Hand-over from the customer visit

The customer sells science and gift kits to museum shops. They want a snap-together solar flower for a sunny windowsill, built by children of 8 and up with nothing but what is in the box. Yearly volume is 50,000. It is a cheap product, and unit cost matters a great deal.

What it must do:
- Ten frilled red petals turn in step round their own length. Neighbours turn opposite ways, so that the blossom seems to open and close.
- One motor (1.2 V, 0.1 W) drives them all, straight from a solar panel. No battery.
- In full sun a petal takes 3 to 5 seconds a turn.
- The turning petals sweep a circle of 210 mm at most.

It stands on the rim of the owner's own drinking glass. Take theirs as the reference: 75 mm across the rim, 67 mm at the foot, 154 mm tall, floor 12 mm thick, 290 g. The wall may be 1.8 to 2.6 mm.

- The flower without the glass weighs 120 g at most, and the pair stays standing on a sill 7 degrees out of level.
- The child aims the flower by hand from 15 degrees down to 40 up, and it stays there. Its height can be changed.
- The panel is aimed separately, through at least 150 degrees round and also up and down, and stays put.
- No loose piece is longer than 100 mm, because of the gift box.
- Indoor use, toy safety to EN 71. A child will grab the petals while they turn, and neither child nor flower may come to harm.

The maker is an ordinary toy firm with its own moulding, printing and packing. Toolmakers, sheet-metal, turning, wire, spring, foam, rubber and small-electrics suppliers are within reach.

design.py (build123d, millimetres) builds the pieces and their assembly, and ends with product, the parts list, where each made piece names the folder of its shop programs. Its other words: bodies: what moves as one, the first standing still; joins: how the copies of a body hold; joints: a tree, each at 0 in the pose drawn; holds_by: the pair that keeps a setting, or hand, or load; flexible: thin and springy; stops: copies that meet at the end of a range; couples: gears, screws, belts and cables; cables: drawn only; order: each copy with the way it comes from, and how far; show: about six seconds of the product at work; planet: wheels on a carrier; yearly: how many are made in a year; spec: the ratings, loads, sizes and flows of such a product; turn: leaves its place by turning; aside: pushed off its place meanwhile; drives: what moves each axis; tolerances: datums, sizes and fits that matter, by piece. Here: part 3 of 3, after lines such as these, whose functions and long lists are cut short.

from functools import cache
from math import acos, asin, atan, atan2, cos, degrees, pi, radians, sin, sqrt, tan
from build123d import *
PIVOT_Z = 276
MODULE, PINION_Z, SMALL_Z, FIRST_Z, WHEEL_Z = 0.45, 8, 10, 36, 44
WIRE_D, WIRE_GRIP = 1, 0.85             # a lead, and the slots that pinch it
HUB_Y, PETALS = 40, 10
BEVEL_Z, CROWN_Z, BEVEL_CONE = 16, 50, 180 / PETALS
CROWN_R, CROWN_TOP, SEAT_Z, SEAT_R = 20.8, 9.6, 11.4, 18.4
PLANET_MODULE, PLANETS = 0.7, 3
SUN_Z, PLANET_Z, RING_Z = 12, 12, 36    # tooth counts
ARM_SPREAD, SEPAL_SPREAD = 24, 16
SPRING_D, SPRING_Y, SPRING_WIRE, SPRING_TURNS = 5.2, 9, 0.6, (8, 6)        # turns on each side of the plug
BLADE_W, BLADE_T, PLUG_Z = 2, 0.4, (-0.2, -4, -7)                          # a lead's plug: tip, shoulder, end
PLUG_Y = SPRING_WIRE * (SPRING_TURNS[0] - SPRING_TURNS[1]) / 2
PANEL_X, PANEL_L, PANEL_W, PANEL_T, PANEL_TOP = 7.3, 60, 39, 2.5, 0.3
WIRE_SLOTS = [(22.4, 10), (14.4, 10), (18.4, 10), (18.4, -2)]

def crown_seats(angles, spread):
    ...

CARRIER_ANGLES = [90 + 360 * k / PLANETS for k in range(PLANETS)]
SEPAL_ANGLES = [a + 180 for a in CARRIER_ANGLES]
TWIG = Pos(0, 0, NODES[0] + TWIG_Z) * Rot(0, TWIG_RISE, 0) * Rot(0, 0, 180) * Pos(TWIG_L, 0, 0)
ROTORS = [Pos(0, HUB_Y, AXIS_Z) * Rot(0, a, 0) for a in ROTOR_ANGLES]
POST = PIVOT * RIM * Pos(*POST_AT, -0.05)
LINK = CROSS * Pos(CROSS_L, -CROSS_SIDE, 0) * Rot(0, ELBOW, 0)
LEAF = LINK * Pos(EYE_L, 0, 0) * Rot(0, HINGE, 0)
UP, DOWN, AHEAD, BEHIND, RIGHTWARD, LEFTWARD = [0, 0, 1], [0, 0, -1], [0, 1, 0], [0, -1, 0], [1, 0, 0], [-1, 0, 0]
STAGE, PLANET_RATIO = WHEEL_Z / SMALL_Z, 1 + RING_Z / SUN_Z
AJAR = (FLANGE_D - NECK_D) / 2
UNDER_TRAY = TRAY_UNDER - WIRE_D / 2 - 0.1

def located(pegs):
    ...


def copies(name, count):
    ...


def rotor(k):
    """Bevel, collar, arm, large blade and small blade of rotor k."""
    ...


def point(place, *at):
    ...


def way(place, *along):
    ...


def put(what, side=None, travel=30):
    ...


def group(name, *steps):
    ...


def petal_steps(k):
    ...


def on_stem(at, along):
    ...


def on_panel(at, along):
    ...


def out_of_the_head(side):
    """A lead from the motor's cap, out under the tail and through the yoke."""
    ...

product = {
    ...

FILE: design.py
    # Power flows from the motor to the carrier; the train is listed from the carrier back
    "couples": [
        {"follows": "output", "drive": "bloom", "ratio": PLANET_RATIO, "between": ["Sun gear-1", "Planet-1"], "planet": True},
        *[{"follows": f"planet {k + 1}", "drive": "bloom", "ratio": -RING_Z / PLANET_Z, "between": [f"Planet-{k + 1}", "Ring cup-1"], "planet": True}
          for k in range(PLANETS)],
        {"follows": "third gear", "drive": "output", "ratio": -STAGE, "between": ["Middle gear-2", "Output gear-1"]},
        {"follows": "second gear", "drive": "third gear", "ratio": -STAGE, "between": ["Middle gear-1", "Middle gear-2"]},
        {"follows": "first gear", "drive": "second gear", "ratio": -STAGE, "between": ["First gear-1", "Middle gear-1"]},
        {"follows": "motor", "drive": "first gear", "ratio": -FIRST_Z / PINION_Z, "between": ["Motor pinion-1", "First gear-1"]},
        *[{"follows": f"petal {k + 1}", "drive": "bloom", "ratio": -CROWN_Z / BEVEL_Z, "between": [rotor(k)[0], "Crown ring-1"]}
          for k in range(1, PETALS, 2)],
        *[{"follows": f"petal {k + 1}", "drive": f"petal {k + 2}", "ratio": -1, "between": [rotor(k)[0], rotor(k + 1)[0]]}
          for k in range(0, PETALS, 2)],
    ],
    # 0.04 mN m at 8,000 rpm through 1,533 to 1, at an efficiency of a half: the crown turns 5 rpm, the petals 16
    "drives": [{"joint": "bloom", "by": ["Motor-1", "Motor shaft-1"], "rated": 0.03, "peak": 0.09, "speed": 31, "brake": False}],
    # One rail: the panel gives 1.2 V and up to 0.2 A. The green lead runs from its far spring to the motor's plus, the black one
    # from its near spring to the minus. The motor takes about 0.05 A, and 0.14 A at stall. There is no switch, driver, fuse or sensor:
    # shade stops it. Each lead ends in a blade plug, pushed from below between the turns of its spring.
    "cables": [
        {"d": WIRE_D, "finish": "green plastic", "through": [
            *out_of_the_head(-1), on_stem((-0.3, -24.8, -19.5), (0, -0.4, -1)), on_stem((-0.5, -30, -26), (-0.3, -1, 0)),
            on_stem((-7.5, -44, -14), (-0.4, -0.7, 0.8)),
            on_panel((12.8, 24, -9.5), (0.7, -0.6, 0.6)), on_panel((*WIRE_SLOTS[2], UNDER_TRAY), (0, -1, 0)),
            on_panel((18.4, 4, UNDER_TRAY - 1.4), (0, -1, 0)), on_panel((*WIRE_SLOTS[3], UNDER_TRAY), (0, -1, 0)),
            on_panel((12, -SPRING_Y, -8), (-1, 0, -0.6)), on_panel((4, PLUG_Y - SPRING_Y, -11), (-1, 0, 0)),
            on_panel((0, PLUG_Y - SPRING_Y, PLUG_Z[2]), UP)]},
        {"d": WIRE_D, "finish": "black plastic", "through": [
            *out_of_the_head(1), on_stem((1.2, -24.8, -19.5), (0, -0.4, -1)), on_stem((0.5, -35, -28), (-0.4, -1, 0)),
            on_stem((-9.5, -51, -17.5), (-0.4, -0.7, 0.8)),
            on_panel((18.5, 27, -9), (0.6, -0.7, 0.6)), on_panel((*WIRE_SLOTS[0], UNDER_TRAY), (0, -1, 0)),
            on_panel((18.4, 4, UNDER_TRAY), (-1, 0, 0)),
            on_panel((*WIRE_SLOTS[1], UNDER_TRAY), (0, 1, 0)),
            on_panel((7.5, 21, -10), (-1, -0.1, -0.4)), on_panel((0.5, 14, -11.5), (-0.3, -1, 0.1)),
            on_panel((0, PLUG_Y + SPRING_Y, PLUG_Z[2]), UP)]},
    ],
    "order": [
        put("Sill disc-1"),
        put("Vase-1", UP),
        group("clip", put("Rim clip-1"), put("Foam pad-1", DOWN), put("Stem clip-1", DOWN), put("Small leaf-1", AHEAD)),
        put("@clip", UP),
        group("stem", put("Stem foot-1"), *[put(copy, UP) for k in (3, 2, 1) for copy in (f"Stem connector-{k + 1}", f"Stem segment-{k}")],
              put("Stem connector-1", UP), put("Leaf tool-1", way(TWIG, 1, 0, 0))),
        {"put": ["@stem"], "path": [[0, -14, 0], [0, 0, 160]]},
        group("head",
              put("Gearbox left-1"),
              group("train", put("Output rod-1"), put("Output gear-1", BEHIND), put("Middle gear-1", BEHIND),
                    group("idler", put("Idler rod-1"), put("Middle gear-2", AHEAD), put("First gear-1", BEHIND)), put("@idler", DOWN),
                    group("motor", put(["Motor-1", "Motor cap-1", "Motor shaft-1"]), put("Motor pinion-1", AHEAD)), put("@motor", DOWN)),
              put("@train", RIGHTWARD), put("Gearbox right-1", RIGHTWARD), put("Dish-1", AHEAD, 45),
              # The hub's halves are only started on their pegs. Each bevel is pushed in with its notch to the front, and lies
              # between them; then the hub is pressed shut.
              group("hub", put("Hub half-1"), put("Hub half-2", AHEAD),
                    *[{**put(rotor(k)[0], way(ROTORS[k], 0, 0, 1)), "aside": {"Hub half-1": [0, -AJAR, 0], "Hub half-2": [0, AJAR, 0]}}
                      for k in range(PETALS)]),
              put("@hub", AHEAD), put("Crown ring-1", AHEAD), put("Ring cup-1", AHEAD), put("Sun gear-1", AHEAD),
              put(copies("Planet", PLANETS), AHEAD), put("Sun cap-1", AHEAD), put(copies("Carrier arch", PLANETS), AHEAD),
              put(copies("Sepal", PLANETS), AHEAD),
              put("Yoke-1", BEHIND),
              *[{**put(f"Pivot pin-{k + 1}", side), "turn": {"at": [0, 0, PIVOT_Z], "axis": side, "angle": 90}}
                for k, side in enumerate((RIGHTWARD, LEFTWARD))]),
        put("@head", UP),
        *[step for k in (*range(0, PETALS, 2), *range(1, PETALS, 2)) for step in petal_steps(k)],
        put("Swivel post-1", way(POST, 0, 0, 1)),
        group("solar module", put("Leaf holder-1"),
              {"put": ["Solar panel-1", "Bus bar-1", *copies("Spring terminal", 2)],
               "path": [way(LEAF, -1, 0, 0.07), [30 * v for v in way(LEAF, 0, 0, 1)]],
               "turn": {"at": point(LEAF, PANEL_X + PANEL_L, 0, PANEL_TOP), "axis": way(LEAF, 0, 1, 0), "angle": 4}},
              group("hinge", put("Eye link-1"), put("Hinge block near-1", way(LEAF, 0, 1, 0)), put("Hinge block far-1", way(LEAF, 0, -1, 0))),
              put("@hinge", way(LEAF, 0, 0, 1)), put("Cross link-1", way(LINK, 0, 1, 0), 8)),
        put("@solar module", way(POST, 0, 0, 1)),
        put(copies("Lead plug", 2), way(LEAF, 0, 0, -1), 10),
    ],
    "tolerances": {
        "Crown ring": located([(*at, SEAT_Z - 1) for at in crown_seats(CARRIER_ANGLES, ARM_SPREAD) + crown_seats(SEPAL_ANGLES, SEPAL_SPREAD)]),
        "Carrier arch": located([(*at, -1) for at in crown_seats([0], ARM_SPREAD)]),
        "Sepal": located([(*at, -1) for at in crown_seats([0], SEPAL_SPREAD)]),
    },
    "show": [{"move": {"stem": 5, "tilt": 30, "panel hinge": -25, "panel swivel": 20, "panel elbow": 20}, "seconds": 1.2},
             {"move": {"bloom": 360 * BEVEL_Z / CROWN_Z}, "seconds": 3.8, "steady": True},
             {"move": {"stem": 0, "tilt": 0, "panel hinge": 0, "panel swivel": 0, "panel elbow": 0}, "seconds": 1.2}],
    # The mass is an estimate: 100 g of flower and 4 g of sticky disc, plus the owner's tumbler that is drawn with them, 290 g.
    "spec": {"grams": 394, "volts": 1.2, "watts": 0.1, "use": "toy, indoor"},
}
